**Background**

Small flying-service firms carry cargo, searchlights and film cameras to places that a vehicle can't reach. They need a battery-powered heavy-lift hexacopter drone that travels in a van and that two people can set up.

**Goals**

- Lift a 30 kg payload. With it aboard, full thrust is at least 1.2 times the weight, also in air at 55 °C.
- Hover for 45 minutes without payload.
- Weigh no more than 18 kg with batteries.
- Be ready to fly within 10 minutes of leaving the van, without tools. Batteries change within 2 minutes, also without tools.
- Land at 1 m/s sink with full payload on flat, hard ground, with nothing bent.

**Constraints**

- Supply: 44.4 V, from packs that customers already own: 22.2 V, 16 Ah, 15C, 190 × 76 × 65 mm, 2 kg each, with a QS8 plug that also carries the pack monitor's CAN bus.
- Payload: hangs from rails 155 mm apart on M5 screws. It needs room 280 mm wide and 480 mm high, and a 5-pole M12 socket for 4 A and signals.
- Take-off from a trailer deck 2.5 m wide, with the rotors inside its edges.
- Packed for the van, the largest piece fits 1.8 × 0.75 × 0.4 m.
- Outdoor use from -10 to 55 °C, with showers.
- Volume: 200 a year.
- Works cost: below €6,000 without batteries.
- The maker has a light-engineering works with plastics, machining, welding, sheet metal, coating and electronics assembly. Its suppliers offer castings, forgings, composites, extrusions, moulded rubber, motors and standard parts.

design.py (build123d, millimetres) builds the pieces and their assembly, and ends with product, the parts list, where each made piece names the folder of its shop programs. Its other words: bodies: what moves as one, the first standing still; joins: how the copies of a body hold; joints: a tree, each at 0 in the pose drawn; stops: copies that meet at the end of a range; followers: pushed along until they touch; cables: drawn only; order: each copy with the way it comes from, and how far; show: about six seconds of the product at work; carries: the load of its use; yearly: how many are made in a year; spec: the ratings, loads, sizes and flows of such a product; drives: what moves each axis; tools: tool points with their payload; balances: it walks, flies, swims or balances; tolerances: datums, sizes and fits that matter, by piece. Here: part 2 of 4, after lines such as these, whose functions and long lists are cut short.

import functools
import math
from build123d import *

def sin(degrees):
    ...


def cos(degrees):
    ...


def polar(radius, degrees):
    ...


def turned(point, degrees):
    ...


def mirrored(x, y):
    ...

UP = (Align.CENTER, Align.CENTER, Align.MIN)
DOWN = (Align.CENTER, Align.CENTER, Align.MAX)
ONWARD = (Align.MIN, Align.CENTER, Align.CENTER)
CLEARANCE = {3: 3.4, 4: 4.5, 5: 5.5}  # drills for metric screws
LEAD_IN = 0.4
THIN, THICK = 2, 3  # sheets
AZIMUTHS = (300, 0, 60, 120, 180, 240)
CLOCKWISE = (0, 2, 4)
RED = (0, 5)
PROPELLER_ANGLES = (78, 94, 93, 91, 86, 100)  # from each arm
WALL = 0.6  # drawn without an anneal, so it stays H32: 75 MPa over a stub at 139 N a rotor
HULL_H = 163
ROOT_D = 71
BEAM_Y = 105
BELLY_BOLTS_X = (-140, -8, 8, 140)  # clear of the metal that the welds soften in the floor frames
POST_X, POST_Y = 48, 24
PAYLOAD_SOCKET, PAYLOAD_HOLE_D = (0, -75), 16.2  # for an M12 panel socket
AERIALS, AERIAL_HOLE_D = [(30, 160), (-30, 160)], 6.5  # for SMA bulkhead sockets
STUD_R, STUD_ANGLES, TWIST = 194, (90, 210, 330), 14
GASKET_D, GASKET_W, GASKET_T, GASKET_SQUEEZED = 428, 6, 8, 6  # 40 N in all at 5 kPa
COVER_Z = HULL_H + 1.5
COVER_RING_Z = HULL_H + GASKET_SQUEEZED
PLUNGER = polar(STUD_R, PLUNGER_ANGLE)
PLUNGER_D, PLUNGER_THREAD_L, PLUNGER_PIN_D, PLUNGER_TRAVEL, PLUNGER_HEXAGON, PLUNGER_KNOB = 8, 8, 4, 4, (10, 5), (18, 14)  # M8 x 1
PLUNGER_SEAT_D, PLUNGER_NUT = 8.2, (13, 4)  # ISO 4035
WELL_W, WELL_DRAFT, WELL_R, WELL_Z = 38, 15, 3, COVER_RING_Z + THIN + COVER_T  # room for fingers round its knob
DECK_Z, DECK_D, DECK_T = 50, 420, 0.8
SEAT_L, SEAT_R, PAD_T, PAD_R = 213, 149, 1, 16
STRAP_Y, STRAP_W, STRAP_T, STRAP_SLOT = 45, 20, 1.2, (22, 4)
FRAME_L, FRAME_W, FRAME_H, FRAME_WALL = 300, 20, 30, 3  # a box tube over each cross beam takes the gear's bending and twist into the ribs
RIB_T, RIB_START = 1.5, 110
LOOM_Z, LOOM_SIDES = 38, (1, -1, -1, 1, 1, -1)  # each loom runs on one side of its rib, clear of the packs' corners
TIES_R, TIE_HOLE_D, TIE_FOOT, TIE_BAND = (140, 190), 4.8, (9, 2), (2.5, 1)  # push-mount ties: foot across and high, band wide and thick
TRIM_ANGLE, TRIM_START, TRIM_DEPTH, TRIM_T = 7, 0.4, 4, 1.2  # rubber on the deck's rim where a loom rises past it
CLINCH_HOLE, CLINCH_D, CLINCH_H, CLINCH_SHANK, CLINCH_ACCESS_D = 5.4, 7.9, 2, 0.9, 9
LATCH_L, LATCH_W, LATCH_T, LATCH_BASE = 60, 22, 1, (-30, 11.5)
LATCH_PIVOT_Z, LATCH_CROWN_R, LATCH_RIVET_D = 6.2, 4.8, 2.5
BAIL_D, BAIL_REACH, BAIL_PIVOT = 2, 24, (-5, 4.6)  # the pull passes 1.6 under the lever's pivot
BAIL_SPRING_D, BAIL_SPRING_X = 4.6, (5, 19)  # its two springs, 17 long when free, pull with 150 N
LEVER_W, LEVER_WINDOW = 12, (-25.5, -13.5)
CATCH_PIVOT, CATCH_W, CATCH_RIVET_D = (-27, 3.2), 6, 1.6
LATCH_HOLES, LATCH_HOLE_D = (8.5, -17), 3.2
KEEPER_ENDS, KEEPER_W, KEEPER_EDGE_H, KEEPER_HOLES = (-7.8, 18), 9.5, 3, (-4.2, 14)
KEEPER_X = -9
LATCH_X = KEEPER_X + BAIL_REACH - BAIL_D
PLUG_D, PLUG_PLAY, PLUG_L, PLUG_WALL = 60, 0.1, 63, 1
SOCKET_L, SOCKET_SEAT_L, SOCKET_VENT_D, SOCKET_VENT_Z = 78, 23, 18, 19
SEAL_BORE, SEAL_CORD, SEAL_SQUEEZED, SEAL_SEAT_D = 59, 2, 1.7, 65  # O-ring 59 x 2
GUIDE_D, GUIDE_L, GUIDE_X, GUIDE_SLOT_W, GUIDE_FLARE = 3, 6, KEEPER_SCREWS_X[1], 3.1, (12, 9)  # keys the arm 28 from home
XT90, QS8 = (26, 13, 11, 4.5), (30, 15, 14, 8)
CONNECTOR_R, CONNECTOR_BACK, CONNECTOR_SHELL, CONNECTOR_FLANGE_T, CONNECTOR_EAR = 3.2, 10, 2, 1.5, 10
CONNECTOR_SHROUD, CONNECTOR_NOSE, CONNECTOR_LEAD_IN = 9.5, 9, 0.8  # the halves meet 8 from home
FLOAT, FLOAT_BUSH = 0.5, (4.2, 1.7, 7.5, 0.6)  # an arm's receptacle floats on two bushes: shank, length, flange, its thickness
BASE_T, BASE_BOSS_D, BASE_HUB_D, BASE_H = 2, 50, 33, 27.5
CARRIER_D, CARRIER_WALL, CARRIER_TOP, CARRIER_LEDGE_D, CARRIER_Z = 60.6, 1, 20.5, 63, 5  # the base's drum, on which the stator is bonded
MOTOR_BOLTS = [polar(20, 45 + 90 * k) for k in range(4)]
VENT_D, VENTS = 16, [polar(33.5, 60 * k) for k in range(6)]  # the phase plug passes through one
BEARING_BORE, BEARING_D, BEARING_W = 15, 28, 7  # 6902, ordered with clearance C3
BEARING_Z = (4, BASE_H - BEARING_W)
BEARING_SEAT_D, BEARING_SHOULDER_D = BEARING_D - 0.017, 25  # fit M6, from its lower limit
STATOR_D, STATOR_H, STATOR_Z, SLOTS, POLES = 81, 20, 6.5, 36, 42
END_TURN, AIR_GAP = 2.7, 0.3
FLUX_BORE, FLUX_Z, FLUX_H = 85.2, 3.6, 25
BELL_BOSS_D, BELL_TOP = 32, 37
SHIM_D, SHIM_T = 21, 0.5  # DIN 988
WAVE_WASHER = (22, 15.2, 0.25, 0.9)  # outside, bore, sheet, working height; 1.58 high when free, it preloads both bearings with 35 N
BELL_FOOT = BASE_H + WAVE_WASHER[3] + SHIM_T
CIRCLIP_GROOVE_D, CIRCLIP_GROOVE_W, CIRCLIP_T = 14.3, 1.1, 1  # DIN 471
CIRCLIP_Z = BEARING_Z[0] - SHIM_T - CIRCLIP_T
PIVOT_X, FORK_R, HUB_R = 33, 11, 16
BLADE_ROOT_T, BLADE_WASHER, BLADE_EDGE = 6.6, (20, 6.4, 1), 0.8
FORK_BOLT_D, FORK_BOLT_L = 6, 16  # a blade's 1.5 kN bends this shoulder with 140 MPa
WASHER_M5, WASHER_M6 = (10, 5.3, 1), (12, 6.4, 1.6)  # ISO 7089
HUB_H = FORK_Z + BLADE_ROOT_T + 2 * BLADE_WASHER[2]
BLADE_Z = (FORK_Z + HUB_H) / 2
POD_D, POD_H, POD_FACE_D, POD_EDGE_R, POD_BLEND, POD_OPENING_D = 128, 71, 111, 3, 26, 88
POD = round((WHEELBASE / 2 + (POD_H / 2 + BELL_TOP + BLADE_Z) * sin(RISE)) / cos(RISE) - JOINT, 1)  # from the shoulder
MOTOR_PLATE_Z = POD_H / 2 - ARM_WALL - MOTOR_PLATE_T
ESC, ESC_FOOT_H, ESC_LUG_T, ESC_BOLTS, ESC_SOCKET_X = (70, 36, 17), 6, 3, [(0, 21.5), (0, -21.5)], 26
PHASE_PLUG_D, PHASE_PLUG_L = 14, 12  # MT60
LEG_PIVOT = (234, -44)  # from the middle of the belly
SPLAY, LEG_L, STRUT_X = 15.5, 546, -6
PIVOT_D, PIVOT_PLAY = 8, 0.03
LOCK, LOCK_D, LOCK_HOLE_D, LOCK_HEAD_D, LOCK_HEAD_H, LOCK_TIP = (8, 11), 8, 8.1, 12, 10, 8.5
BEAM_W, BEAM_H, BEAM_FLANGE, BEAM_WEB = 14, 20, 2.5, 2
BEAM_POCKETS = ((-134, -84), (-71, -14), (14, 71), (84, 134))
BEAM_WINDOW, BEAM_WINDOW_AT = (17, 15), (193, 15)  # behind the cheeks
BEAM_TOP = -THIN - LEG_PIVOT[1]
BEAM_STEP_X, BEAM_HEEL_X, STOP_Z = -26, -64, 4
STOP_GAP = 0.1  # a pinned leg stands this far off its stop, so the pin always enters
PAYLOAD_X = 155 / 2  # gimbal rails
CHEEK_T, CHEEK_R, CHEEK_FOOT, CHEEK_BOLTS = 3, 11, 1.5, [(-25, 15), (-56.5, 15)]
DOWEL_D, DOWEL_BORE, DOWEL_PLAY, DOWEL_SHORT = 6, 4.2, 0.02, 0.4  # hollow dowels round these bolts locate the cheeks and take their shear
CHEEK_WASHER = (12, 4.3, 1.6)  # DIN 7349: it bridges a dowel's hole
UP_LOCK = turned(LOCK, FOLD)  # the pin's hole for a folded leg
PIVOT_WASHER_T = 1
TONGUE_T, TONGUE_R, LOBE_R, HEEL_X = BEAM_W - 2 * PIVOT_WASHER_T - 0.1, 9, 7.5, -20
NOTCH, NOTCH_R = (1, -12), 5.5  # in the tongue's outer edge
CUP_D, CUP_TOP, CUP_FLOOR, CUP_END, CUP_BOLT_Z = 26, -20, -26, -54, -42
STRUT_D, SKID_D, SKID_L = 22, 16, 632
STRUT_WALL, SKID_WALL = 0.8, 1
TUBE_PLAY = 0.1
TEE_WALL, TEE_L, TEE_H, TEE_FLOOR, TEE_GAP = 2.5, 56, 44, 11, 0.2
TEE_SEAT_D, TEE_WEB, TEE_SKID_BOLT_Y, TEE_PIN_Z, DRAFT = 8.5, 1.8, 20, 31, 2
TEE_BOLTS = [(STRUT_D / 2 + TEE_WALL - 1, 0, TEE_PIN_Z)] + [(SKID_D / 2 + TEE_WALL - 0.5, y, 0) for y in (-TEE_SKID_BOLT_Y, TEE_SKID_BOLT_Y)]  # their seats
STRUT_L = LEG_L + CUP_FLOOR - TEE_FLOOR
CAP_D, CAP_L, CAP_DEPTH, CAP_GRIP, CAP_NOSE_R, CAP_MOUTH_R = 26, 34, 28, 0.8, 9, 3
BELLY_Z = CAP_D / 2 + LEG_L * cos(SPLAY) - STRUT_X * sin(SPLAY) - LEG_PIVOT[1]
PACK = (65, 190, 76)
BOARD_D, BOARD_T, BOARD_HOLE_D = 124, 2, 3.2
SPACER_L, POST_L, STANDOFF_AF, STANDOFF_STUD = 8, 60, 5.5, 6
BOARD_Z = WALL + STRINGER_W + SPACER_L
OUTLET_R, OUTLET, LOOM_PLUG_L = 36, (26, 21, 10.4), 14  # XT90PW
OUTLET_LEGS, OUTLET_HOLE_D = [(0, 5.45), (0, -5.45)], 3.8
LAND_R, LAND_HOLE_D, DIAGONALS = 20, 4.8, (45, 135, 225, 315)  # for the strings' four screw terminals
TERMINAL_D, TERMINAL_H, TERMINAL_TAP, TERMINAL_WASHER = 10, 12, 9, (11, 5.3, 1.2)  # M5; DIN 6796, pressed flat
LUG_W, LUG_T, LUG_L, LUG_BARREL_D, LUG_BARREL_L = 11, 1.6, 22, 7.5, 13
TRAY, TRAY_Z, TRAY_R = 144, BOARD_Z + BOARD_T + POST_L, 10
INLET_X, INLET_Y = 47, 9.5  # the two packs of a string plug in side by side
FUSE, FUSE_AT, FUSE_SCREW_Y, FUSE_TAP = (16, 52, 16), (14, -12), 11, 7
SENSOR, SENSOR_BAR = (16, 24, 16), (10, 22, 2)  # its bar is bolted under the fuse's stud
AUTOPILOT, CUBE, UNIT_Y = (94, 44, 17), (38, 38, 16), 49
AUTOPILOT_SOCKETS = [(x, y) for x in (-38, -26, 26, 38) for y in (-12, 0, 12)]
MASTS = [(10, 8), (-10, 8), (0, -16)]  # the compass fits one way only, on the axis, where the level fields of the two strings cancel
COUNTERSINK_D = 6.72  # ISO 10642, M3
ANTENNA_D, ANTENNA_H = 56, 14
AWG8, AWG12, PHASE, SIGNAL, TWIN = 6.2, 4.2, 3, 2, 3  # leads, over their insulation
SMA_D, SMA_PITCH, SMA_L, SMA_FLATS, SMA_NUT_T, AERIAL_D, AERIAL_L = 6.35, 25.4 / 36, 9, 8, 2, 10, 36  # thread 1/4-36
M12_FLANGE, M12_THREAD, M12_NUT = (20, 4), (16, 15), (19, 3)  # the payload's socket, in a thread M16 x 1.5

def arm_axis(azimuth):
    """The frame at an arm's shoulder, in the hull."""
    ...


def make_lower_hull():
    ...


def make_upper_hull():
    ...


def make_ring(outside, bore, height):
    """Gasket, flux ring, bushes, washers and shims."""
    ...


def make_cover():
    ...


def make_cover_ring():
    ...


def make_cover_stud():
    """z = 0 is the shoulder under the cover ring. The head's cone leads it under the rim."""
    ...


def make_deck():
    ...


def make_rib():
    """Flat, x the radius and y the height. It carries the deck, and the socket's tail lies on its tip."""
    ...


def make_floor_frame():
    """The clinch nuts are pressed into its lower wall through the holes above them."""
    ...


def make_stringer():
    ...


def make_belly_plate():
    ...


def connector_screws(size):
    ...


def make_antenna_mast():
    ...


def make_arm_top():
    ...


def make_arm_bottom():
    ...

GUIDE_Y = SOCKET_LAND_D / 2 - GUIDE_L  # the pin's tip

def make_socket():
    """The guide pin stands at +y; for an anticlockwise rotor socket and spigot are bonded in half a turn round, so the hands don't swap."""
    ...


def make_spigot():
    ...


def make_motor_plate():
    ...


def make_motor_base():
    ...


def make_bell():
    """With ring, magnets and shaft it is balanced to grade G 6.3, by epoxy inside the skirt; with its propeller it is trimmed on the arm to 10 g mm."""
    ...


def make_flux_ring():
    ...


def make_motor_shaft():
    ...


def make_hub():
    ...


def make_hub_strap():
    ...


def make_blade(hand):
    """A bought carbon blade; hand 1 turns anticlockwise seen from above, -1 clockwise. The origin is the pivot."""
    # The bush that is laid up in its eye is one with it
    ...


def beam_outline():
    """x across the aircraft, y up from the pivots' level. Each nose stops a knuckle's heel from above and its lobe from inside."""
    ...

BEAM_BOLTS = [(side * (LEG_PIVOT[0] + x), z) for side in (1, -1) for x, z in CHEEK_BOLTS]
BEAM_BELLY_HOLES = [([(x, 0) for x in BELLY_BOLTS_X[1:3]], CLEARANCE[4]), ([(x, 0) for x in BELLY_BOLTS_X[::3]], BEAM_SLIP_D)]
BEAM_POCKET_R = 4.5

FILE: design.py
def make_cross_beam():
    outline = beam_outline()
    with BuildPart() as beam:
        with BuildSketch(Plane.XZ):
            add(outline)
            with Locations(*BEAM_BOLTS):
                Circle(DOWEL_D / 2, mode=Mode.SUBTRACT)
            with Locations(*mirrored(*BEAM_WINDOW_AT)[:2]):
                RectangleRounded(*BEAM_WINDOW, BEAM_POCKET_R, mode=Mode.SUBTRACT)
        extrude(amount=BEAM_W / 2, both=True)
        for side in (1, -1):  # pockets leave an I section
            with BuildSketch(Plane.XZ.offset(side * BEAM_WEB / 2)):
                for x0, x1 in BEAM_POCKETS:
                    with Locations(((x0 + x1) / 2, BEAM_TOP - BEAM_H / 2)):
                        RectangleRounded(x1 - x0, BEAM_H - 2 * BEAM_FLANGE, BEAM_POCKET_R)
            extrude(amount=side * BEAM_W, mode=Mode.SUBTRACT)
        with Locations(Plane((0, 0, BEAM_TOP - BEAM_H), x_dir=(1, 0, 0), z_dir=(0, 0, -1))):
            for spots, d in BEAM_BELLY_HOLES:
                with Locations(*spots):
                    Hole(d / 2, 2 * BEAM_H)
            with Locations((PAYLOAD_X, 0), (-PAYLOAD_X, 0)):
                Hole(5 / 2, 2 * BEAM_H)  # M5
    return beam.part


def lobes(small, large):
    """Two circles (x, y, radius) and what lies between their tangents."""
    (x0, y0, r0), (x1, y1, r1) = small, large
    along, lean = math.degrees(math.atan2(y1 - y0, x1 - x0)), math.degrees(math.acos((r0 - r1) / math.dist((x0, y0), (x1, y1))))
    with BuildSketch() as both:
        for x, y, r in (small, large):
            with Locations((x, y)):
                Circle(r)
        Polygon(*[Vector(x, y) + Vector(polar(r, along + side * lean)) for (x, y, r), side in ((small, -1), (large, -1), (large, 1), (small, 1))], align=None)
    return both.sketch


def make_cheek():
    head, top = lobes((0, 0, TONGUE_R), (*LOCK, CHEEK_R)), LOCK[1] + CHEEK_R
    with BuildPart() as cheek:
        with BuildSketch() as side:
            add(head)
            Polygon((LOCK[0], top), (BEAM_HEEL_X, top), (BEAM_HEEL_X - 2, 9), (BEAM_HEEL_X + 7, -2), (BEAM_HEEL_X + 14, CHEEK_FOOT), (HEEL_X, CHEEK_FOOT), polar(TONGUE_R, 240), align=None)
            fillet(side.vertices().filter_by_position(Axis.X, 2 * BEAM_HEEL_X, HEEL_X + 1), 3)
            for spots, d in ((CHEEK_BOLTS, DOWEL_D), ([(0, 0)], PIVOT_D), ([LOCK, UP_LOCK], LOCK_HOLE_D)):
                with Locations(*spots):
                    Circle(d / 2, mode=Mode.SUBTRACT)
        extrude(amount=CHEEK_T)
    return cheek.part


LOCK_IN_LEG = turned(LOCK, -SPLAY)


def tongue_outline():
    """In the leg's frame, y up the strut. The heel is level when the leg stands."""
    head, heel = lobes((*LOCK_IN_LEG, LOBE_R), (0, 0, TONGUE_R)), turned((HEEL_X, STOP_Z - STOP_GAP), -SPLAY)
    inner, outer = STRUT_X - CUP_D / 2, STRUT_X + CUP_D / 2
    with BuildSketch() as side:
        add(head)
        Polygon(heel, (inner, CUP_TOP), (outer, CUP_TOP), (outer, CUP_TOP + 1), NOTCH, Vector(LOCK_IN_LEG) + Vector(polar(LOBE_R, -45)),
                turned((0, STOP_Z - STOP_GAP), -SPLAY), align=None)
        corners = [NOTCH, turned((-TONGUE_R + 1, STOP_Z), -SPLAY)]
        fillet([side.vertices().sort_by_distance(c)[0] for c in corners], NOTCH_R)
    return side.sketch


CUP_BORE = STRUT_D + TUBE_PLAY


def make_knuckle():
    outline = tongue_outline()
    with BuildPart() as knuckle:
        with BuildSketch(Plane.XZ):
            add(outline)
            Circle(PIVOT_D / 2, mode=Mode.SUBTRACT)
            with Locations(LOCK_IN_LEG):
                Circle(LOCK_HOLE_D / 2, mode=Mode.SUBTRACT)
        extrude(amount=TONGUE_T / 2, both=True)
        with Locations((STRUT_X, 0, CUP_END)):
            Cylinder(CUP_D / 2, CUP_TOP - CUP_END, align=UP)
            Cylinder(CUP_BORE / 2, CUP_FLOOR - CUP_END, align=UP, mode=Mode.SUBTRACT)
        chamfer(knuckle.edges().filter_by(GeomType.CIRCLE).group_by(Axis.Z)[0], LEAD_IN)
        with Locations(Location((STRUT_X, 0, CUP_BOLT_Z), (90, 0, 0))):
            Cylinder(CLEARANCE[3] / 2, 2 * CUP_D, mode=Mode.SUBTRACT)
    return knuckle.part


BRACKET_W = BEAM_W + 2 * CHEEK_T
DOWEL_L = BRACKET_W - DOWEL_SHORT


def make_cheek_dowel():
    with BuildPart() as dowel:
        Cylinder((DOWEL_D - DOWEL_PLAY) / 2, DOWEL_L)
        chamfer(dowel.edges().filter_by(GeomType.CIRCLE).sort_by(Axis.Z)[-1], LEAD_IN)
        Hole(DOWEL_BORE / 2)
    return dowel.part


STRUT_HOLES = (TEE_PIN_Z - TEE_FLOOR, STRUT_L + CUP_BOLT_Z - CUP_FLOOR)  # the lower along x, the upper along y


def make_strut():
    with BuildPart() as strut:
        Cylinder(STRUT_D / 2, STRUT_L, align=UP)
        Hole(STRUT_D / 2 - STRUT_WALL, 2 * STRUT_L)
        with Locations(Location((0, 0, STRUT_HOLES[0]), (0, 90, 0)), Location((0, 0, STRUT_HOLES[1]), (90, 0, 0))):
            Cylinder(CLEARANCE[3] / 2, 2 * STRUT_D, mode=Mode.SUBTRACT)
    return strut.part


SKID_HOLES = [SKID_L / 2 + y + dy for y in (-BEAM_Y, BEAM_Y) for dy in (-TEE_SKID_BOLT_Y, TEE_SKID_BOLT_Y)]  # along x


def make_skid():
    with BuildPart() as skid:
        Cylinder(SKID_D / 2, SKID_L, align=UP)
        Hole(SKID_D / 2 - SKID_WALL, 2 * SKID_L)
        with Locations(*[Location((0, 0, z), (0, 90, 0)) for z in SKID_HOLES]):
            Cylinder(CLEARANCE[3] / 2, 2 * SKID_D, mode=Mode.SUBTRACT)
    return skid.part


def tee_room():
    """What skid and strut take up in a tee, with the cored junction between them."""
    with BuildPart() as room:
        Cylinder(SKID_D / 2, 2 * TEE_L, rotation=(90, 0, 0))
        with BuildSketch(Plane.XZ):
            ledge, strut = STRUT_D / 2 - 2 * STRUT_WALL, STRUT_D / 2
            Polygon((0, 0), (SKID_D / 2 - 1, 0), (ledge, TEE_FLOOR), (strut, TEE_FLOOR), (strut, 2 * TEE_H), (0, 2 * TEE_H), align=None)
        revolve(axis=Axis.Z)
    return room.part


def make_tee_half():
    """One of two like shells; y runs along the skid and z up the strut."""
    skid, strut, room = SKID_D / 2, STRUT_D / 2, tee_room()
    with BuildPart() as tee:
        Cylinder(skid + TEE_WALL, TEE_L, rotation=(90, 0, 0))
        with BuildSketch(Plane.XZ):
            Polygon((0, 0), (skid + TEE_WALL - 0.5, 0), (strut + TEE_WALL, TEE_FLOOR - 2), (strut + TEE_WALL, TEE_H), (0, TEE_H), align=None)
        revolve(axis=Axis.Z)
        with BuildSketch(Plane.YZ):  # gussets
            Polygon((2 - TEE_L / 2, skid), (TEE_L / 2 - 2, skid), (strut, TEE_PIN_Z), (-strut, TEE_PIN_Z), align=None)
        extrude(amount=TEE_WEB, taper=DRAFT)
        for x, y, z in TEE_BOLTS:
            with Locations(Location((x, y, z), (0, 90, 0))):
                Cylinder(TEE_SEAT_D / 2, TEE_WALL, align=UP, mode=Mode.SUBTRACT)
                Cylinder(CLEARANCE[3] / 2, x, align=DOWN, mode=Mode.SUBTRACT)
        add(room, mode=Mode.SUBTRACT)
        split(bisect_by=Plane.YZ.offset(TEE_GAP / 2))
    return tee.part


def make_skid_cap():
    with BuildPart() as cap:
        Cylinder(CAP_D / 2, CAP_L, align=UP)
        fillet(cap.edges().sort_by(Axis.Z)[-1], CAP_NOSE_R)
        fillet(cap.edges().sort_by(Axis.Z)[0], CAP_MOUTH_R)
        Cylinder((SKID_D - CAP_GRIP) / 2, CAP_DEPTH, align=UP, mode=Mode.SUBTRACT)
    return cap.part


# ---------------------------------------------------------------- Bought parts

CAP_HEADS = {3: (5.5, 2.5), 4: (7, 3)}  # ISO 4762: diameter, key
BUTTON_HEADS = {3: (5.7, 1.65, 2), 4: (7.6, 2.2, 2.5), 5: (9.5, 2.75, 3)}  # ISO 7380: diameter, height, key
LOCKNUTS = {3: (5.5, 2.4, 4), 4: (7, 3.2, 5), 5: (8, 4.7, 6.2), 6: (10, 5.2, 7)}  # ISO 10511: flats, hexagon, height
SHOULDER_SCREWS = {6: (5, 9.5, (3.86, 2.4), (10, 4.5, 3)), 8: (6, 11, (4.58, 2.6), (13, 5.5, 4))}  # ISO 7379: thread, its length, neck, head and key


@functools.cache
def make_cap_screw(d, length):
    head, key = CAP_HEADS[d]
    with BuildPart() as screw:
        Cylinder(head / 2, d, align=UP)
        Cylinder(d / 2, length, align=DOWN)
        with BuildSketch(Plane.XY.offset(d)):
            RegularPolygon(key / 2, 6, major_radius=False)
        extrude(amount=-d / 2, mode=Mode.SUBTRACT)
    return screw.part


@functools.cache
def make_button_screw(d, length):
    head, height, key = BUTTON_HEADS[d]
    with BuildPart() as screw:
        with BuildSketch(Plane.XZ):
            with BuildLine():
                Polyline((0.65 * key, height), (0, height), (0, -length), (d / 2, -length), (d / 2, 0), (head / 2, 0), (head / 2, 0.15 * height))
                RadiusArc((head / 2, 0.15 * height), (0.65 * key, height), -0.6 * head)
            make_face()
        revolve(axis=Axis.Z)
        with BuildSketch(Plane.XY.offset(height)):
            RegularPolygon(key / 2, 6, major_radius=False)
        extrude(amount=-0.65 * height, mode=Mode.SUBTRACT)
    return screw.part


def make_mast_screw():
    """ISO 10642, M3 x 8; z = 0 is the head's top."""
    with BuildPart() as screw:
        Cone(3 / 2, COUNTERSINK_D / 2, (COUNTERSINK_D - 3) / 2, align=DOWN)
        Cylinder(3 / 2, 8, align=DOWN)
        with BuildSketch():
            RegularPolygon(1, 6, major_radius=False)
        extrude(amount=-1.1, mode=Mode.SUBTRACT)
    return screw.part


@functools.cache
def make_locknut(d):
    flats, hexagon, height = LOCKNUTS[d]
    with BuildPart() as nut:
        with BuildSketch():
            RegularPolygon(flats / 2, 6, major_radius=False)
        extrude(amount=hexagon)
        with Locations((0, 0, hexagon)):
            Cone(0.47 * flats, 0.4 * flats, height - hexagon, align=UP)
        Hole(d / 2)
    return nut.part


def make_clinch_nut():
    with BuildPart() as nut:
        Cylinder(CLINCH_D / 2, CLINCH_H, align=UP)
        Cylinder(CLINCH_HOLE / 2, CLINCH_SHANK, align=DOWN)
        Hole(4 / 2)
    return nut.part


def make_guide_pin():
    with BuildPart() as pin:
        Cylinder(GUIDE_D / 2, GUIDE_L, align=UP)
        chamfer(pin.edges().filter_by(GeomType.CIRCLE), 0.2)
    return pin.part


def make_standoff(length, stud):
    """M3 hexagon: tapped through, or with a stud below and a blind thread above."""
    with BuildPart() as standoff:
        Cylinder(0.59 * STANDOFF_AF, length, align=UP)
        chamfer(standoff.edges().filter_by(GeomType.CIRCLE), 0.08 * STANDOFF_AF)
        with BuildSketch():
            RegularPolygon(STANDOFF_AF / 2, 6, major_radius=False, rotation=30)
        extrude(amount=length, mode=Mode.INTERSECT)
        with Locations((0, 0, length)):
            Cylinder(3 / 2, SPACER_L, align=DOWN, mode=Mode.SUBTRACT)
        if stud:
            Cylinder(3 / 2, stud, align=DOWN)
    return standoff.part


BALL_D, BALL_PITCH_D = 3.97, 21.5


def make_bearing_inner():
    with BuildPart() as ring:
        Cylinder(19.2 / 2, BEARING_W, align=UP)
        Hole(BEARING_BORE / 2)
        with Locations((0, 0, BEARING_W / 2)):  # raceway
            Torus(BALL_PITCH_D / 2, BALL_D / 2 + 0.03, mode=Mode.SUBTRACT)
    return ring.part


def make_bearing_outer():
    with BuildPart() as ring:
        Cylinder(BEARING_D / 2, BEARING_W, align=UP)
        Hole(23.8 / 2)
        with Locations((0, 0, BEARING_W / 2)):  # balls, cage and shields as one ring
            Cylinder(BEARING_SHOULDER_D / 2, BEARING_W - 0.6)
            Cylinder(19.3 / 2, BEARING_W, mode=Mode.SUBTRACT)
            Torus(BALL_PITCH_D / 2, BALL_D / 2)
    return ring.part


def make_circlip():
    inner, lug, back, gap = CIRCLIP_GROOVE_D / 2, 3.6, 2.2, 3.3
    with BuildPart() as ring:
        with BuildSketch():
            with Locations((0, 0.2 * back)):
                Circle(inner + 0.8 * back)
            Rectangle(3 * gap, inner + lug, align=(Align.CENTER, Align.MAX))
            Circle(inner + lug, mode=Mode.INTERSECT)
            Circle(inner, mode=Mode.SUBTRACT)
            Rectangle(gap, 2 * inner, align=(Align.CENTER, Align.MAX), mode=Mode.SUBTRACT)
            with Locations((-gap, -8.4), (gap, -8.4)):
                Circle(1.7 / 2, mode=Mode.SUBTRACT)
        extrude(amount=CIRCLIP_T)
    return ring.part


YOKE_R, TOOTH_W, SHOE_T = 32, 2.6, 1.2  # stator lamination


def make_stator_core():
    with BuildPart() as core:
        with BuildSketch():
            Circle(YOKE_R)
            with PolarLocations(YOKE_R - 1, SLOTS):
                Rectangle(STATOR_D / 2 - YOKE_R, TOOTH_W, align=ONWARD[:2])
            with PolarLocations(STATOR_D / 2 - SHOE_T, SLOTS):
                Rectangle(SHOE_T - 0.1, 2 * TOOTH_W, align=ONWARD[:2])
            Circle(CARRIER_D / 2 + 0.02, mode=Mode.SUBTRACT)
        extrude(amount=STATOR_H)
    return core.part


def make_winding():
    # Each coil is drawn solid
    with BuildPart() as coils:
        with Locations((0, 0, STATOR_H / 2)), PolarLocations(YOKE_R + 0.5, SLOTS):
            Box(STATOR_D / 2 - SHOE_T - YOKE_R - 1, 2 * TOOTH_W + 0.2, STATOR_H + 2 * END_TURN, align=ONWARD)
            Box(STATOR_D / 2 - YOKE_R, TOOTH_W, STATOR_H, align=ONWARD, mode=Mode.SUBTRACT)
    return coils.part


def make_magnet_ring():
    with BuildPart() as magnets:
        with BuildSketch():
            Circle(FLUX_BORE / 2 - 0.03)
            Circle(STATOR_D / 2 + AIR_GAP, mode=Mode.SUBTRACT)
            with PolarLocations(STATOR_D / 2 + AIR_GAP, POLES):
                Rectangle(2.4, 0.8, mode=Mode.SUBTRACT)
        extrude(amount=STATOR_H)
    return magnets.part

def make_wave_washer():
    outside, bore, sheet, height = WAVE_WASHER
    rims = [Edge.make_spline([(*polar(d / 2, a), (height - sheet) * (1 + cos(3 * a)) / 2) for a in range(0, 360, 10)], periodic=True) for d in (bore, outside)]
    with BuildPart() as washer:
        extrude(Face.make_surface_from_curves(*rims), amount=sheet, dir=(0, 0, 1))
    return washer.part


def make_shoulder_screw(d, length, play=0):
    """z = 0 is under the head. Blades and legs swing on the ground shoulder."""
    thread_d, thread_l, (neck_d, neck_l), (head, height, key) = SHOULDER_SCREWS[d]
    with BuildPart() as bolt:
        Cylinder(head / 2, height, align=UP)
        chamfer(bolt.edges().sort_by(Axis.Z)[-1], LEAD_IN)
        with BuildSketch(Plane.XY.offset(height)):
            RegularPolygon(key / 2, 6, major_radius=False)
        extrude(amount=-height / 2, mode=Mode.SUBTRACT)
        Cylinder((d - play) / 2, length, align=DOWN)
        with Locations((0, 0, -length)):
            Cylinder(neck_d / 2, neck_l, align=DOWN)
            with Locations((0, 0, -neck_l)):
                Cylinder(thread_d / 2, thread_l - neck_l, align=DOWN)
    return bolt.part


def phase_nose(play):
    with BuildSketch() as nose:
        Circle(PHASE_PLUG_D / 2 - 1.2 + play)
        split(bisect_by=Plane.YZ.offset(-PHASE_PLUG_D / 3 - play))  # the key
    return nose.sketch


def make_speed_controller():
    """z = 0 is the top of its two feet. Its fins and the sockets for supply and motor face the pod's opening."""
    length, width, height = ESC
    under, socket = -ESC_FOOT_H - height, phase_nose(0)
    with BuildPart() as esc:
        with BuildSketch(Plane.XY.offset(-ESC_FOOT_H)):
            RectangleRounded(length, width, 3)
        extrude(amount=-height)
        with Locations((0, 0, under)), GridLocations(4, 1, 9, 1):
            Box(2.4, width, 6, align=UP, mode=Mode.SUBTRACT)
        with BuildSketch(Plane.XY.offset(under)):
            with Locations((ESC_SOCKET_X, 0)):
                add(socket)
            with Locations((-ESC_SOCKET_X, 0)):
                Rectangle(OUTLET[2] - 2.4, OUTLET[1] - 2.4)
        extrude(amount=10, mode=Mode.SUBTRACT)
        with Locations(*ESC_BOLTS):
            Box(9, 9, ESC_FOOT_H + ESC_LUG_T, align=DOWN)
            Hole(CLEARANCE[3] / 2, height)
    return esc.part


def make_phase_plug():
    """z = 0 is the socket's mouth."""
    nose = phase_nose(0.02)
    with BuildPart() as plug:
        Cylinder(PHASE_PLUG_D / 2, PHASE_PLUG_L, align=DOWN)
        extrude(nose, amount=9.5)
    return plug.part


def make_lead_bush():
    """Lines the hole of the phase leads; z = 0 is the top of its flange."""
    grip = POD_H / 2 - MOTOR_PLATE_Z + BASE_T
    with BuildPart() as bush:
        Cylinder(VENT_D / 2 + 0.1, grip, align=UP)
        Cylinder(VENT_D / 2 + 1, 1, align=DOWN)
        with Locations((0, 0, grip)):  # the lip springs out over the motor's base
            Cylinder(VENT_D / 2 + 0.5, 0.6, align=UP)
        Hole(VENT_D / 2 - 1.5)
    return bush.part


def make_arm_seal():
    with BuildPart() as seal:
        Torus((SEAL_BORE + SEAL_CORD) / 2, SEAL_CORD / 2)
    return seal.part


LEVER_TOP = LATCH_PIVOT_Z + LATCH_CROWN_R


def make_latch_base():
    wide, ear, (heel, toe) = LEVER_W - 2 * LATCH_T - 0.3, LATCH_CROWN_R - LATCH_T - 0.3, LATCH_BASE
    with BuildPart() as base:
        with BuildSketch(Plane.XZ):  # ears, bent up, carry the rivets; the shut lever lies on the rear pair
            with Locations((0, LATCH_PIVOT_Z)):
                Circle(ear)
            Rectangle(2 * ear, LATCH_PIVOT_Z, align=UP[1:])
            with Locations((CATCH_PIVOT[0], 0)):
                Rectangle(ear, LEVER_TOP - LATCH_T, align=UP[1:])
        extrude(amount=wide / 2, both=True)
        Box(2 * LATCH_L, wide - 2 * LATCH_T, LATCH_L, mode=Mode.SUBTRACT)
        with Locations((heel, 0, 0)):
            Box(toe - heel, wide, LATCH_T, align=(Align.MIN, Align.CENTER, Align.MIN))
        with Locations(*[(x, 0, 0) for x in LATCH_HOLES]):
            Hole(LATCH_HOLE_D / 2)
        with Locations(Location((CATCH_PIVOT[0], 0, CATCH_PIVOT[1]), (90, 0, 0))):
            Cylinder(CATCH_RIVET_D / 2, wide)
        with Locations(Location((0, 0, LATCH_PIVOT_Z), (90, 0, 0))):
            Cylinder(LATCH_RIVET_D / 2, LEVER_W + 1.4)
            with Locations((0, 0, LEVER_W / 2 + 0.4), (0, 0, -LEVER_W / 2 - 0.4)):
                Cylinder(0.8 * LATCH_RIVET_D, 0.6)
    return base.part


def make_latch_lever():
    top, tail = LEVER_TOP, BAIL_REACH - LATCH_L
    with BuildPart() as lever:
        with BuildSketch(Plane.XZ):  # the flanges, deep at the pivots
            with Locations((0, LATCH_PIVOT_Z)):
                Circle(LATCH_CROWN_R)
            Polygon((0, top), (0.8 * tail, top), (0.8 * tail, top - 2 * LATCH_T), (BAIL_PIVOT[0] - 1, BAIL_PIVOT[1] - 2), (0, LATCH_PIVOT_Z - LATCH_CROWN_R), align=None)
        extrude(amount=LEVER_W / 2, both=True)
        with Locations((0, 0, top - LATCH_T)):
            Box(2 * LATCH_L, LEVER_W - 2 * LATCH_T, top, align=DOWN, mode=Mode.SUBTRACT)
        with Locations((0, 0, top)):
            Box(LATCH_L, LEVER_W - 2 * LATCH_T, top, align=ONWARD, mode=Mode.SUBTRACT)
        with BuildSketch(Plane.XZ):  # the finger tab, bent up a little
            Polygon((0.8 * tail, top), (tail, top + 2 * LATCH_T), (tail, top + LATCH_T), (0.8 * tail, top - LATCH_T), align=None)
        extrude(amount=LEVER_W / 2, both=True)
        with BuildSketch(Plane.XZ):
            with Locations((0, LATCH_PIVOT_Z)):
                Circle(LATCH_RIVET_D / 2 + 0.05)
            with Locations(BAIL_PIVOT):
                Circle(BAIL_D / 2 + 0.05)
        extrude(amount=LEVER_W, both=True, mode=Mode.SUBTRACT)
        with Locations((LEVER_WINDOW[0], 0, top)):  # the safety catch stands through this window
            Box(LEVER_WINDOW[1] - LEVER_WINDOW[0], CATCH_W + 0.8, top, align=ONWARD, mode=Mode.SUBTRACT)
    return lever.part


def make_latch_catch():
    """A sprung pawl that hooks over the shut lever; a thumb pushes it toward the pivot."""
    (x, z), back, hook = CATCH_PIVOT, LEVER_WINDOW[0] + 0.1, LEVER_TOP + 0.1
    with BuildPart() as catch:
        with BuildSketch(Plane.XZ):
            with Locations(CATCH_PIVOT):
                Circle(CATCH_RIVET_D + 0.2)
            Polygon((x, z), (back + 3, z - 0.3), (back + 2, hook + 3), (back + 1, hook + 3), (x, hook + 0.4), (x, hook), (back, hook), (back, z + 2), align=None)
            with Locations(CATCH_PIVOT):
                Circle(CATCH_RIVET_D / 2 + 0.05, mode=Mode.SUBTRACT)
        extrude(amount=CATCH_W / 2, both=True)
    return catch.part


def make_latch_bail():
    (x, z), y, reach, eye = BAIL_PIVOT, (LATCH_W - BAIL_SPRING_D) / 2, BAIL_REACH - BAIL_D / 2, LEVER_W / 2 - LATCH_T
    with BuildPart() as bail:
        with BuildLine():
            path = FilletPolyline((x, -eye, z), (x, -y, z), (reach, -y, z), (reach, y, z), (x, y, z), (x, eye, z), radius=0.6 * BAIL_D)
        with BuildSketch(Plane((x, -eye, z), z_dir=(0, -1, 0))):
            Circle(BAIL_D / 2)
        sweep(path=path)
        with BuildSketch(Plane.YZ.offset(BAIL_SPRING_X[0])):  # a coil spring on each side, as a plain barrel
            with Locations((y, z), (-y, z)):
                Circle(BAIL_SPRING_D / 2)
        extrude(amount=BAIL_SPRING_X[1] - BAIL_SPRING_X[0])
    return bail.part


def make_keeper():
    """The bail bears on the hook at x = 0 and pulls toward -x."""
    curl = BAIL_PIVOT[1] + 0.75 * BAIL_D
    with BuildPart() as keeper:
        with BuildSketch():
            with Locations((KEEPER_ENDS[0], 0)):
                RectangleRounded(KEEPER_ENDS[1] - KEEPER_ENDS[0], KEEPER_W, KEEPER_W / 3, align=ONWARD[:2])
            with Locations(*[(x, 0) for x in KEEPER_HOLES]):
                Circle(LATCH_HOLE_D / 2, mode=Mode.SUBTRACT)
        extrude(amount=LATCH_T)
        with BuildSketch(Plane.XZ):
            with Locations((BAIL_D, curl)):
                Circle(BAIL_D + LATCH_T)
                Circle(BAIL_D, mode=Mode.SUBTRACT)
                Rectangle(KEEPER_W, KEEPER_W, align=(Align.MAX, Align.MIN), mode=Mode.INTERSECT)
            Rectangle(LATCH_T, curl, align=(Align.MAX, Align.MIN))
        extrude(amount=KEEPER_W / 2, both=True)
        with GridLocations(1, KEEPER_W - LATCH_T, 1, 2):  # its edges are turned up to brace the hook
            Box(KEEPER_HOLES[1], LATCH_T, KEEPER_EDGE_H, align=(Align.MIN, Align.CENTER, Align.MIN))
    return keeper.part


def make_plunger_body():
    """z = 0 is under the hexagon."""
    with BuildPart() as body:
        Cylinder(PLUNGER_D / 2, PLUNGER_THREAD_L, align=DOWN)
        with BuildSketch():
            RegularPolygon(PLUNGER_HEXAGON[0] / 2, 6, major_radius=False)
        extrude(amount=PLUNGER_HEXAGON[1])
        Hole(PLUNGER_PIN_D / 2 + 0.03)
    return body.part


def make_plunger_pin():
    (knob, height), low = PLUNGER_KNOB, PLUNGER_HEXAGON[1]
    with BuildPart() as pin:
        with Locations((0, 0, low)):
            Cylinder(PLUNGER_PIN_D / 2, low + PLUNGER_THREAD_L + PLUNGER_TRAVEL, align=DOWN)
            Cone(0.3 * knob, knob / 2, 0.6 * height, align=UP)
        with Locations((0, 0, low + height)):
            Cylinder(knob / 2, 0.4 * height, align=DOWN)
        fillet(pin.edges().sort_by(Axis.Z)[-1], height / 4)
        chamfer(pin.edges().sort_by(Axis.Z)[0], LEAD_IN)
    return pin.part


def make_thin_nut(d, flats, height):
    with BuildPart() as nut:
        with BuildSketch():
            RegularPolygon(flats / 2, 6, major_radius=False)
            Circle(d / 2, mode=Mode.SUBTRACT)
        extrude(amount=height)
    return nut.part


def make_lock_pin():
    """Detent pin 8 x 20 with a button to pull it by; z = 0 is under the shoulder."""
    # The sprung ball near its tip, which keeps it in with 20 N, is left off
    with BuildPart() as pin:
        Cylinder(LOCK_D / 2, BRACKET_W + LOCK_TIP, align=DOWN)
        chamfer(pin.edges().sort_by(Axis.Z)[0], 0.15 * LOCK_D)
        Cylinder(LOCK_D / 2, LOCK_HEAD_H, align=UP)
        with Locations((0, 0, 0), (0, 0, LOCK_HEAD_H - 2)):
            Cylinder(LOCK_HEAD_D / 2, 2, align=UP)
    return pin.part


def connector_nose(size, play):
    """The keyed outline that one connector half pushes into the other."""
    with BuildSketch() as nose:
        Rectangle(*[side - 2 * CONNECTOR_SHELL + play for side in size[:2]])
        chamfer(nose.vertices().group_by(Axis.X)[-1], 2.5)
    return nose.sketch


def connector_flange(size, hole):
    with BuildSketch() as flange:
        RectangleRounded(size[0] + 1.8 * CONNECTOR_EAR, size[1] + 3, CONNECTOR_R)
        with Locations(*connector_screws(size)):
            Circle(hole / 2, mode=Mode.SUBTRACT)
    return flange.sketch


CONNECTOR_GAP = SOCKET_L - THICK - PLUG_L  # between an arm's two seats: the halves stop 1 short of bottoming


def make_male_connector(size):
    """Pins in a shroud. z = 0 is the back of the flange, +z points to the other half."""
    room, flange = connector_nose(size, 0.1), connector_flange(size, CLEARANCE[3])
    with BuildPart() as half:
        with BuildSketch(Plane.XY.offset(-CONNECTOR_BACK)):
            RectangleRounded(*size[:2], CONNECTOR_R)
        extrude(amount=CONNECTOR_BACK + CONNECTOR_SHROUD)
        extrude(flange, amount=CONNECTOR_FLANGE_T)
        with BuildSketch(Plane.XY.offset(0.3)):
            add(room)
        extrude(amount=CONNECTOR_SHROUD, mode=Mode.SUBTRACT)
        chamfer(half.faces().sort_by(Axis.Z)[-1].inner_wires()[0].edges(), CONNECTOR_LEAD_IN / 2)
        with GridLocations(size[2], 1, 2, 1):
            Cylinder(size[3] / 2, CONNECTOR_SHROUD - 1.5, align=UP)
    return half.part


def make_female_connector(size, floating):
    """Covered contacts: on a floating flange, or at the end of a pack's leads."""
    nose, flange = connector_nose(size, 0), connector_flange(size, FLOAT_BUSH[0] + 2 * FLOAT)
    with BuildPart() as half:
        with BuildSketch(Plane.XY.offset(-CONNECTOR_BACK)):
            RectangleRounded(*size[:2], CONNECTOR_R)
        extrude(amount=CONNECTOR_BACK + CONNECTOR_FLANGE_T)
        if floating:
            extrude(flange, amount=CONNECTOR_FLANGE_T)
        extrude(nose, amount=CONNECTOR_FLANGE_T + CONNECTOR_NOSE)
        chamfer(half.faces().sort_by(Axis.Z)[-1].edges(), CONNECTOR_LEAD_IN)
        with GridLocations(size[2], 1, 2, 1):
            Cylinder(size[3] / 2, 2 * CONNECTOR_NOSE, align=UP, mode=Mode.SUBTRACT)
    return half.part


def make_float_bush():
    shank, length, flange, thickness = FLOAT_BUSH
    with BuildPart() as bush:
        Cylinder(shank / 2, length, align=UP)
        with Locations((0, 0, length)):
            Cylinder(flange / 2, thickness, align=UP)
        Hole(3.2 / 2)
    return bush.part


def make_payload_socket():
    """z = 0 is the belly's outside."""
    with BuildPart() as socket:
        Cylinder(M12_FLANGE[0] / 2, M12_FLANGE[1], align=DOWN)
        Cylinder(M12_THREAD[0] / 2, M12_THREAD[1], align=UP)
        with BuildSketch(Plane.XY.offset(-M12_FLANGE[1])):  # room for the plug, round the keyed insert
            Circle(12 / 2)
            Circle(8.4 / 2, mode=Mode.SUBTRACT)
            with Locations((0, 0)), PolarLocations(2.75, 4, 45):
                Circle(0.5)
            Circle(0.5)
        extrude(amount=9, mode=Mode.SUBTRACT)
    return socket.part


def make_aerial_socket():
    """z = 0 is the floor's inside."""
    with BuildPart() as socket:
        Cylinder(SMA_D / 2, SMA_L, align=DOWN)
        with BuildSketch():
            RegularPolygon((SMA_FLATS + 1) / 2, 6, major_radius=False)
        extrude(amount=SMA_NUT_T)
        Cylinder(SMA_D / 3, SMA_L, align=UP)  # crimped on the coaxial lead
    return socket.part


AERIAL_GRIP = SMA_L - WALL - SMA_NUT_T


def make_aerial():
    with BuildPart() as aerial:
        Cylinder(AERIAL_D / 2, AERIAL_L, align=DOWN)
        fillet(aerial.edges().sort_by(Axis.Z)[0], AERIAL_D / 3)
        Cylinder(SMA_D / 2, AERIAL_GRIP + 1, align=DOWN, mode=Mode.SUBTRACT)
    return aerial.part


def make_outlet():
    """XT90PW, lying on the board; x = 0 is the line of its solder legs."""
    length, width, height = OUTLET
    with BuildPart() as outlet:
        with Locations((3, 0, height / 2)):
            Box(length, width, height, align=ONWARD)
            with Locations((length - 10, 0, 0)):
                Box(10, width - 2.4, height - 2.4, align=ONWARD, mode=Mode.SUBTRACT)
        with Locations((0, 0, height / 2)), Locations(*OUTLET_LEGS):
            Box(5, 3.5, 3.5, align=ONWARD)
        with Locations((0, 0, -BOARD_T - 1)), Locations(*OUTLET_LEGS):
            Cylinder(OUTLET_HOLE_D / 2 - 0.1, BOARD_T + height / 2 + 3, align=UP)
    return outlet.part


def make_loom_plug():
    """x = 0 is the outlet's mouth."""
    _, width, height = OUTLET
    with BuildPart() as plug:
        Box(LOOM_PLUG_L, width, height, align=ONWARD)
        chamfer(plug.edges().filter_by(Axis.X), 1.5)
        with Locations((-9.5, 0, 0)):
            Box(9.5, width - 2.36, height - 2.36, align=ONWARD)
    return plug.part


def make_board_terminal():
    """z = 0 is the board's top; the spigot is soldered through."""
    with BuildPart() as terminal:
        Cylinder(TERMINAL_D / 2, TERMINAL_H, align=UP)
        Cylinder(LAND_HOLE_D / 2 - 0.1, BOARD_T + 1, align=DOWN)
        with Locations((0, 0, TERMINAL_H)):
            Hole(5 / 2, TERMINAL_TAP)  # M5
    return terminal.part


def make_cable_lug():
    """The origin is under the eye; the lead is crimped in the barrel, toward +x."""
    with BuildPart() as lug:
        with BuildSketch():
            Circle(LUG_W / 2)
            Rectangle(LUG_L - LUG_BARREL_L / 2, LUG_BARREL_D - LUG_T, align=ONWARD[:2])
            Circle(TERMINAL_WASHER[1] / 2, mode=Mode.SUBTRACT)
        extrude(amount=LUG_T)
        with Locations(Location((LUG_L, 0, LUG_BARREL_D / 2), (0, 90, 0))):
            Cylinder(LUG_BARREL_D / 2, LUG_BARREL_L, align=DOWN)
    return lug.part


LOOM_Y = RIB_T / 2 + TIE_FOOT[1] + TIE_BAND[1] + AWG12  # from a rib's middle to its loom's


def make_loom_tie():
    """z = 0 is the rib's face, and the loom runs along x: two wires side by side, the signal pair under them."""
    (foot_d, foot_h), (band_w, band_t) = TIE_FOOT, TIE_BAND
    with BuildPart() as tie:
        with BuildSketch(Plane.YZ), Locations((0, LOOM_Y - RIB_T / 2)):
            RectangleRounded(AWG12 + SIGNAL + 2 * band_t, 2 * AWG12 + 2 * band_t, AWG12 / 2 + band_t)
            RectangleRounded(AWG12 + SIGNAL, 2 * AWG12, AWG12 / 2, mode=Mode.SUBTRACT)
        extrude(amount=band_w / 2, both=True)
        Cylinder(foot_d / 2, foot_h + band_t / 2, align=UP)
        Cylinder(TIE_HOLE_D / 2 - 0.1, RIB_T, align=DOWN)
        with Locations((0, 0, -RIB_T)):  # the slit arrowhead springs out behind the rib
            Cone(TIE_HOLE_D / 4, TIE_HOLE_D / 2 + 0.4, 3, align=DOWN)
        Box(2 * band_t, foot_d, foot_d, align=DOWN, mode=Mode.SUBTRACT)
    return tie.part


def make_edge_trim():
    """On the deck's rim from +x on; z = 0 is the deck's underside."""
    with BuildPart() as trim:
        with BuildSketch(Plane.XZ), Locations((DECK_D / 2 - TRIM_DEPTH, DECK_T / 2)):
            RectangleRounded(TRIM_DEPTH + TRIM_T, DECK_T + 2 * TRIM_T, TRIM_T / 2, align=ONWARD[:2])
            Rectangle(TRIM_DEPTH, DECK_T, align=ONWARD[:2], mode=Mode.SUBTRACT)
        revolve(axis=Axis.Z, revolution_arc=TRIM_ANGLE)
    return trim.part


def make_case(size, radius=2):
    """Battery pack, receiver, power module and radio."""
    with BuildPart() as case:
        Box(*size, align=UP)
        fillet(case.edges().filter_by(Axis.Z), 2 * radius)
        chamfer(case.edges().group_by(Axis.Z)[-1], radius / 2)
    return case.part


def make_string_fuse():
    """A bolt-down fuse in its covered holder; z = 0 is the mounting face."""
    with BuildPart() as fuse:
        add(make_case(FUSE, 1))
        with Locations((0, FUSE_SCREW_Y, 0), (0, -FUSE_SCREW_Y, 0)):
            Cylinder(3 / 2, FUSE_TAP, align=UP, mode=Mode.SUBTRACT)  # M3 inserts
    return fuse.part


def make_current_sensor():
    """z = 0 is the mounting face; the fuse stands at +y."""
    with BuildPart() as sensor:
        add(make_case(SENSOR, 1))
        with Locations((0, SENSOR[1] / 2, SENSOR[2])):
            Box(*SENSOR_BAR, align=UP)
    return sensor.part


def make_autopilot():
    with BuildPart() as autopilot:
        add(make_case(AUTOPILOT))
        with Locations((0, 0, AUTOPILOT[2])):
            add(make_case(CUBE))
            with Locations(*AUTOPILOT_SOCKETS):  # keyed
                Box(4, 9, 4, align=DOWN, mode=Mode.SUBTRACT)
    return autopilot.part


def make_antenna():
    with BuildPart() as antenna:
        Cylinder(ANTENNA_D / 2, ANTENNA_H, align=UP)
        fillet(antenna.edges().sort_by(Axis.Z)[-1], 6)
        with Locations(*MASTS):
            Hole(CLEARANCE[3] / 2)
    return antenna.part


def make_pack_pad():
    with BuildPart() as pad:
        with BuildSketch():
            RectangleRounded(PACK[0], SEAT_L, PAD_R)
        extrude(amount=PAD_T)
    return pad.part


PACK_TOP = DECK_T + PAD_T + PACK[2]  # over the deck's underside


def make_pack_strap():
    """z = 0 is the deck's underside."""
    inside = (PACK[0], PACK_TOP)
    with BuildPart() as strap:
        with BuildSketch(Plane.XZ):
            with Locations((0, inside[1] / 2)):
                RectangleRounded(inside[0] + 2 * STRAP_T, inside[1] + 2 * STRAP_T, STRAP_T)
                Rectangle(*inside, mode=Mode.SUBTRACT)
        extrude(amount=STRAP_W / 2, both=True)
    return strap.part


# ---------------------------------------------------------------- Places

BODY = Pos(0, 0, BELLY_Z)
FLIP = Rot(180, 0, 0)
ARMS = [BODY * arm_axis(a) for a in AZIMUTHS]
KEYED = [arm * (Pos() if k in CLOCKWISE else FLIP) for k, arm in enumerate(ARMS)]
PODS = [arm * Pos(POD, 0, 0) for arm in ARMS]
MOTORS = [pod * Pos(0, 0, POD_H / 2) for pod in PODS]
ROTORS = [motor * Rot(0, 0, a) for motor, a in zip(MOTORS, PROPELLER_ANGLES)]
HUBS = [rotor * Pos(0, 0, BELL_TOP) for rotor in ROTORS]
BLADES = [hub * Rot(0, 0, a) * Pos(PIVOT_X, 0, BLADE_Z) for hub in HUBS for a in (0, 180)]
CRESTS = [arm * Rot(a, 0, 0) * Pos(0, 0, ROOT_D / 2) for arm in ARMS for a in (0, 180)]  # above and below each joint
LATCHES = [crest * Pos(LATCH_X, 0, 0) * Rot(0, 0, 180) for crest in CRESTS]
KEEPERS = [crest * Pos(KEEPER_X, 0, 0) * Rot(0, 0, 180) for crest in CRESTS]
SOCKET_SEATS = [arm * Pos(THICK - SOCKET_L, 0, 0) * Rot(0, 90, 0) * Rot(0, 0, 90) for arm in ARMS]
SPIGOT_SEATS = [seat * Pos(0, 0, CONNECTOR_GAP) * FLIP for seat in SOCKET_SEATS]
ESCS = [pod * Pos(0, 0, MOTOR_PLATE_Z) for pod in PODS]
ESC_FACES = [esc * Pos(0, 0, -ESC_FOOT_H - ESC[2]) for esc in ESCS]
SUPPLY_PLUGS = [face * Pos(-ESC_SOCKET_X, 0, 0) * Rot(0, 90, 0) for face in ESC_FACES]
PHASE_PLUGS = [face * Pos(ESC_SOCKET_X, 0, 0) for face in ESC_FACES]
FORKS = [blade * Pos(0, 0, -BLADE_Z) for blade in BLADES]
SIDES = [BODY * Rot(0, 0, a) * Pos(LEG_PIVOT[0], 0, LEG_PIVOT[1]) for a in (0, 180)]
LEGS = [side * Rot(0, -SPLAY, 0) for side in SIDES]
STRUT_YS = [(0, -BEAM_Y), (0, BEAM_Y), (1, BEAM_Y), (1, -BEAM_Y)]  # leg and place along it: front, rear, front, rear
BRACKETS = [SIDES[k] * Pos(0, y, 0) * Rot(90, 0, 0) for k, y in STRUT_YS]  # x outward, y up
FRONTS = [bracket * (FLIP if k else Pos()) for bracket, (k, _) in zip(BRACKETS, STRUT_YS)]  # z toward the nose
KNUCKLES = [LEGS[k] * Pos(0, y, 0) for k, y in STRUT_YS]
TEES = [knuckle * Pos(STRUT_X, 0, -LEG_L) for knuckle in KNUCKLES]
SKIDS = [leg * Pos(STRUT_X, 0, -LEG_L) * Rot(a, 0, 0) for leg, a in zip(LEGS, (90, -90))]  # z toward the nose
CAP_SEAT = Pos(0, 0, SKID_L / 2 - CAP_DEPTH)
STUDS = [BODY * Pos(*polar(STUD_R, a), COVER_RING_Z) for a in STUD_ANGLES]
WELL = BODY * Pos(*PLUNGER, WELL_Z)
AERIAL_SEATS = [BODY * Pos(x, y, 0) for x, y in AERIALS]
PAYLOAD_SEAT = BODY * Pos(*PAYLOAD_SOCKET, 0)
BELLY_BOLTS = [BODY * Pos(x, y, 0) for y in (-BEAM_Y, BEAM_Y) for x in BELLY_BOLTS_X]
SEATS = [BODY * Rot(0, 0, 90 * k) * Pos(SEAT_R, 0, DECK_Z) for k in range(4)]
BOARD_TOP = BODY * Pos(0, 0, BOARD_Z + BOARD_T)
OUTLETS = [BOARD_TOP * Rot(0, 0, a) * Pos(OUTLET_R, 0, 0) for a in AZIMUTHS]
LOOM_PLUGS = [outlet * Pos(3 + OUTLET[0], 0, OUTLET[2] / 2) for outlet in OUTLETS]
TRAY_TOP = BODY * Pos(0, 0, TRAY_Z + THICK)
INLETS = [BODY * Rot(0, 0, a) * Pos(INLET_X, y, TRAY_Z - CONNECTOR_FLANGE_T) * Rot(0, 0, turn) for a in (0, 180) for y, turn in ((-INLET_Y, 180), (INLET_Y, 0))]  # plus toward +x
PACK_PLUGS = [inlet * Pos(0, 0, CONNECTOR_SHROUD + CONNECTOR_FLANGE_T + 0.1) * FLIP for inlet in INLETS]
FUSES = [BODY * Rot(0, 0, a) * Pos(*FUSE_AT, TRAY_Z) * FLIP for a in (0, 180)]
SENSORS = [fuse * Pos(0, -(FUSE[1] + SENSOR[1]) / 2, 0) for fuse in FUSES]
TERMINALS = [BOARD_TOP * Pos(*polar(LAND_R, a), 0) for a in DIAGONALS]
LUGS = [terminal * Pos(0, 0, TERMINAL_H) * Rot(0, 0, math.copysign(90, sin(a))) for terminal, a in zip(TERMINALS, DIAGONALS)]
RADIALS = [BODY * Rot(0, 0, a) for a in AZIMUTHS]
TIES = [radial * Pos(r, side * RIB_T / 2, LOOM_Z) * Rot(-90 * side, 0, 0) for radial, side in zip(RADIALS, LOOM_SIDES) for r in TIES_R]
TRIMS = [radial * Pos(0, 0, DECK_Z) * Rot(0, 0, TRIM_START if side > 0 else -TRIM_START - TRIM_ANGLE) for radial, side in zip(RADIALS, LOOM_SIDES)]


def in_bracket(k, spot, z):
    """A place on bracket k, z from its middle toward the nose."""
    return FRONTS[k] * Pos(spot[0], -spot[1] if STRUT_YS[k][0] else spot[1], z)


LOCK_PINS = [in_bracket(k, LOCK, -BRACKET_W / 2) * FLIP for k in range(4)]  # the buttons face the tail

if __name__ == "__main__":
    arm_top, arm_bottom, cap, blades = make_arm_top(), make_arm_bottom(), make_skid_cap(), {hand: make_blade(hand) for hand in (1, -1)}
    rib, floor_frame, stringer, clinch_nut, cover_stud = make_rib(), make_floor_frame(), make_stringer(), make_clinch_nut(), make_cover_stud()
    socket, spigot, guide_pin, motor_plate, arm_seal = make_socket(), make_spigot(), make_guide_pin(), make_motor_plate(), make_arm_seal()
    receptacle, float_bush, arm_plug = make_female_connector(XT90, True), make_float_bush(), make_male_connector(XT90)
    pack_inlet, pack_plug, string_fuse = make_male_connector(QS8), make_female_connector(QS8, False), make_string_fuse()
    latch_base, latch_lever, latch_catch, latch_bail, keeper = make_latch_base(), make_latch_lever(), make_latch_catch(), make_latch_bail(), make_keeper()
    motor_base, stator_core, winding, magnet_ring = make_motor_base(), make_stator_core(), make_winding(), make_magnet_ring()
    bell, flux_ring, motor_shaft, circlip, shim = make_bell(), make_flux_ring(), make_motor_shaft(), make_circlip(), make_ring(SHIM_D, BEARING_BORE + 0.1, SHIM_T)
    bearing_inner, bearing_outer, wave_washer = make_bearing_inner(), make_bearing_outer(), make_wave_washer()
    speed_controller, phase_plug, lead_bush = make_speed_controller(), make_phase_plug(), make_lead_bush()
    hub, hub_strap, fork_bolt = make_hub(), make_hub_strap(), make_shoulder_screw(FORK_BOLT_D, FORK_BOLT_L)
    blade_washer, head_washer, nut_washer = make_ring(*BLADE_WASHER), make_ring(*WASHER_M6), make_ring(*WASHER_M5)
    cross_beam, cheek, cheek_dowel, cheek_washer = make_cross_beam(), make_cheek(), make_cheek_dowel(), make_ring(*CHEEK_WASHER)
    knuckle, pivot_bolt, lock_pin = make_knuckle(), make_shoulder_screw(PIVOT_D, BRACKET_W, PIVOT_PLAY), make_lock_pin()
    strut, skid, tee_half, pivot_washer = make_strut(), make_skid(), make_tee_half(), make_ring(16, 8.4, PIVOT_WASHER_T)
    spacer, post, outlet, loom_plug = make_standoff(SPACER_L, 0), make_standoff(POST_L, STANDOFF_STUD), make_outlet(), make_loom_plug()
    terminal, lug, terminal_washer, sensor = make_board_terminal(), make_cable_lug(), make_ring(*TERMINAL_WASHER), make_current_sensor()
    loom_tie, edge_trim, mast, mast_screw = make_loom_tie(), make_edge_trim(), make_antenna_mast(), make_mast_screw()
    pack, pack_pad, pack_strap = make_case(PACK), make_pack_pad(), make_pack_strap()
    aerial_socket, aerial_nut, aerial = make_aerial_socket(), make_thin_nut(SMA_D, SMA_FLATS, SMA_NUT_T), make_aerial()
    assembly = Compound(children=[
        BODY * make_lower_hull(),  # Lower hull-1
        BODY * make_upper_hull(),  # Upper hull-1
        BODY * Pos(0, 0, HULL_H) * make_ring(GASKET_D, GASKET_D - 2 * GASKET_W, GASKET_T),  # Hatch gasket-1
        BODY * Pos(0, 0, DECK_Z) * make_deck(),  # Deck-1

        *[place * Rot(90, 0, 0) * Pos(0, 0, -RIB_T / 2) * rib for place in RADIALS],  # Rib
        *[BODY * Pos(0, y, WALL) * floor_frame for y in (-BEAM_Y, BEAM_Y)],  # Floor frame
        *[BODY * Pos(x, 0, WALL) * Rot(0, 0, 90) * stringer for x in (-POST_X, POST_X)],  # Stringer
        *[place * Pos(0, 0, WALL + FRAME_WALL) * clinch_nut for place in BELLY_BOLTS],  # Clinch nut
        *[place * loom_tie for place in TIES],  # Loom tie
        *[place * edge_trim for place in TRIMS],  # Edge trim
        BODY * Pos(0, 0, -THIN) * make_belly_plate(),  # Belly plate-1
        *[place * socket for place in KEYED],  # Arm socket
        *[place * Pos(GUIDE_X, GUIDE_Y, 0) * Rot(-90, 0, 0) * guide_pin for place in KEYED],  # Guide pin
        *[place * receptacle for place in SOCKET_SEATS],  # Arm receptacle
        *[place * Pos(x, y, 0) * float_bush for place in SOCKET_SEATS for x, y in connector_screws(XT90)],  # Float bush
        *[place * Pos(x, y, FLOAT_BUSH[1] + FLOAT_BUSH[3]) * make_button_screw(3, 6) for place in SOCKET_SEATS for x, y in connector_screws(XT90)],  # Receptacle screw, thread lock
        *[place * keeper for place in KEEPERS],  # Keeper
        *[place * Pos(x, 0, LATCH_T) * make_button_screw(3, 6) for place in KEEPERS for x in KEEPER_HOLES],  # Keeper screw, thread lock

        BODY * Pos(0, 0, COVER_Z) * make_cover(),  # Cover-1
        BODY * Pos(0, 0, COVER_RING_Z) * make_cover_ring(),  # Cover ring-1
        *[place * cover_stud for place in STUDS],  # Cover stud
        *[place * Pos(0, 0, THIN) * make_locknut(3) for place in STUDS],  # Stud nut
        WELL * make_plunger_body(),  # Index plunger body-1
        WELL * make_plunger_pin(),  # Index plunger pin-1
        BODY * Pos(*PLUNGER, COVER_RING_Z - PLUNGER_NUT[1]) * make_thin_nut(PLUNGER_D, *PLUNGER_NUT),  # Plunger nut-1

        *[place * arm_top for k, place in enumerate(ARMS) if k in RED],  # Red arm top
        *[place * arm_bottom for k, place in enumerate(ARMS) if k in RED],  # Red arm bottom
        *[place * arm_top for k, place in enumerate(ARMS) if k not in RED],  # White arm top
        *[place * arm_bottom for k, place in enumerate(ARMS) if k not in RED],  # White arm bottom
        *[place * spigot for place in KEYED],  # Arm spigot
        *[place * Pos(-SEAL_SQUEEZED / 2, 0, 0) * Rot(0, 90, 0) * arm_seal for place in ARMS],  # Arm seal
        *[place * arm_plug for place in SPIGOT_SEATS],  # Arm plug
        *[place * Pos(x, y, CONNECTOR_FLANGE_T) * make_button_screw(3, 6) for place in SPIGOT_SEATS for x, y in connector_screws(XT90)],  # Plug screw, thread lock
        *[place * latch_base for place in LATCHES],  # Latch base
        *[place * latch_lever for place in LATCHES],  # Latch lever
        *[place * latch_catch for place in LATCHES],  # Latch catch
        *[place * latch_bail for place in LATCHES],  # Latch bail
        *[place * Pos(x, 0, LATCH_T) * make_button_screw(3, 6) for place in LATCHES for x in LATCH_HOLES],  # Latch screw, thread lock
        *[place * motor_plate for place in ESCS],  # Motor plate
        *[place * Pos(*VENTS[1], 0) * lead_bush for place in ESCS],  # Lead bush
        *[place * speed_controller for place in ESCS],  # Speed controller
        *[place * loom_plug for place in SUPPLY_PLUGS],  # Supply plug
        *[place * phase_plug for place in PHASE_PLUGS],  # Phase plug
        *[place * Pos(x, y, -ESC_FOOT_H - ESC_LUG_T) * FLIP * make_cap_screw(3, 20) for place in ESCS for x, y in ESC_BOLTS],  # Controller screw, thread lock
        *[place * Pos(x, y, 0) * FLIP * make_cap_screw(4, 10) for place in ESCS for x, y in MOTOR_BOLTS],  # Motor screw, thread lock

        *[place * motor_base for place in MOTORS],  # Motor base
        *[place * Pos(0, 0, STATOR_Z) * stator_core for place in MOTORS],  # Motor stator
        *[place * Pos(0, 0, STATOR_Z) * winding for place in MOTORS],  # Motor winding
        *[place * Pos(0, 0, z) * bearing_outer for place in MOTORS for z in BEARING_Z],  # Bearing outer ring
        *[place * Pos(0, 0, z) * bearing_inner for place in MOTORS for z in BEARING_Z],  # Bearing inner ring
        *[place * motor_shaft for place in ROTORS],  # Motor shaft
        *[place * bell for place in ROTORS],  # Motor bell
        *[place * Pos(0, 0, FLUX_Z) * flux_ring for place in ROTORS],  # Flux ring
        *[place * Pos(0, 0, STATOR_Z) * magnet_ring for place in ROTORS],  # Rotor magnets
        *[place * Pos(0, 0, BASE_H) * wave_washer for place in ROTORS],  # Wave washer
        *[place * Pos(0, 0, z - SHIM_T) * shim for place in ROTORS for z in (BEARING_Z[0], BELL_FOOT)],  # Shim ring
        *[place * Pos(0, 0, CIRCLIP_Z) * circlip for place in ROTORS],  # Shaft circlip

        *[place * hub for place in HUBS],  # Propeller hub
        *[place * Pos(0, 0, HUB_H) * hub_strap for place in HUBS],  # Hub strap
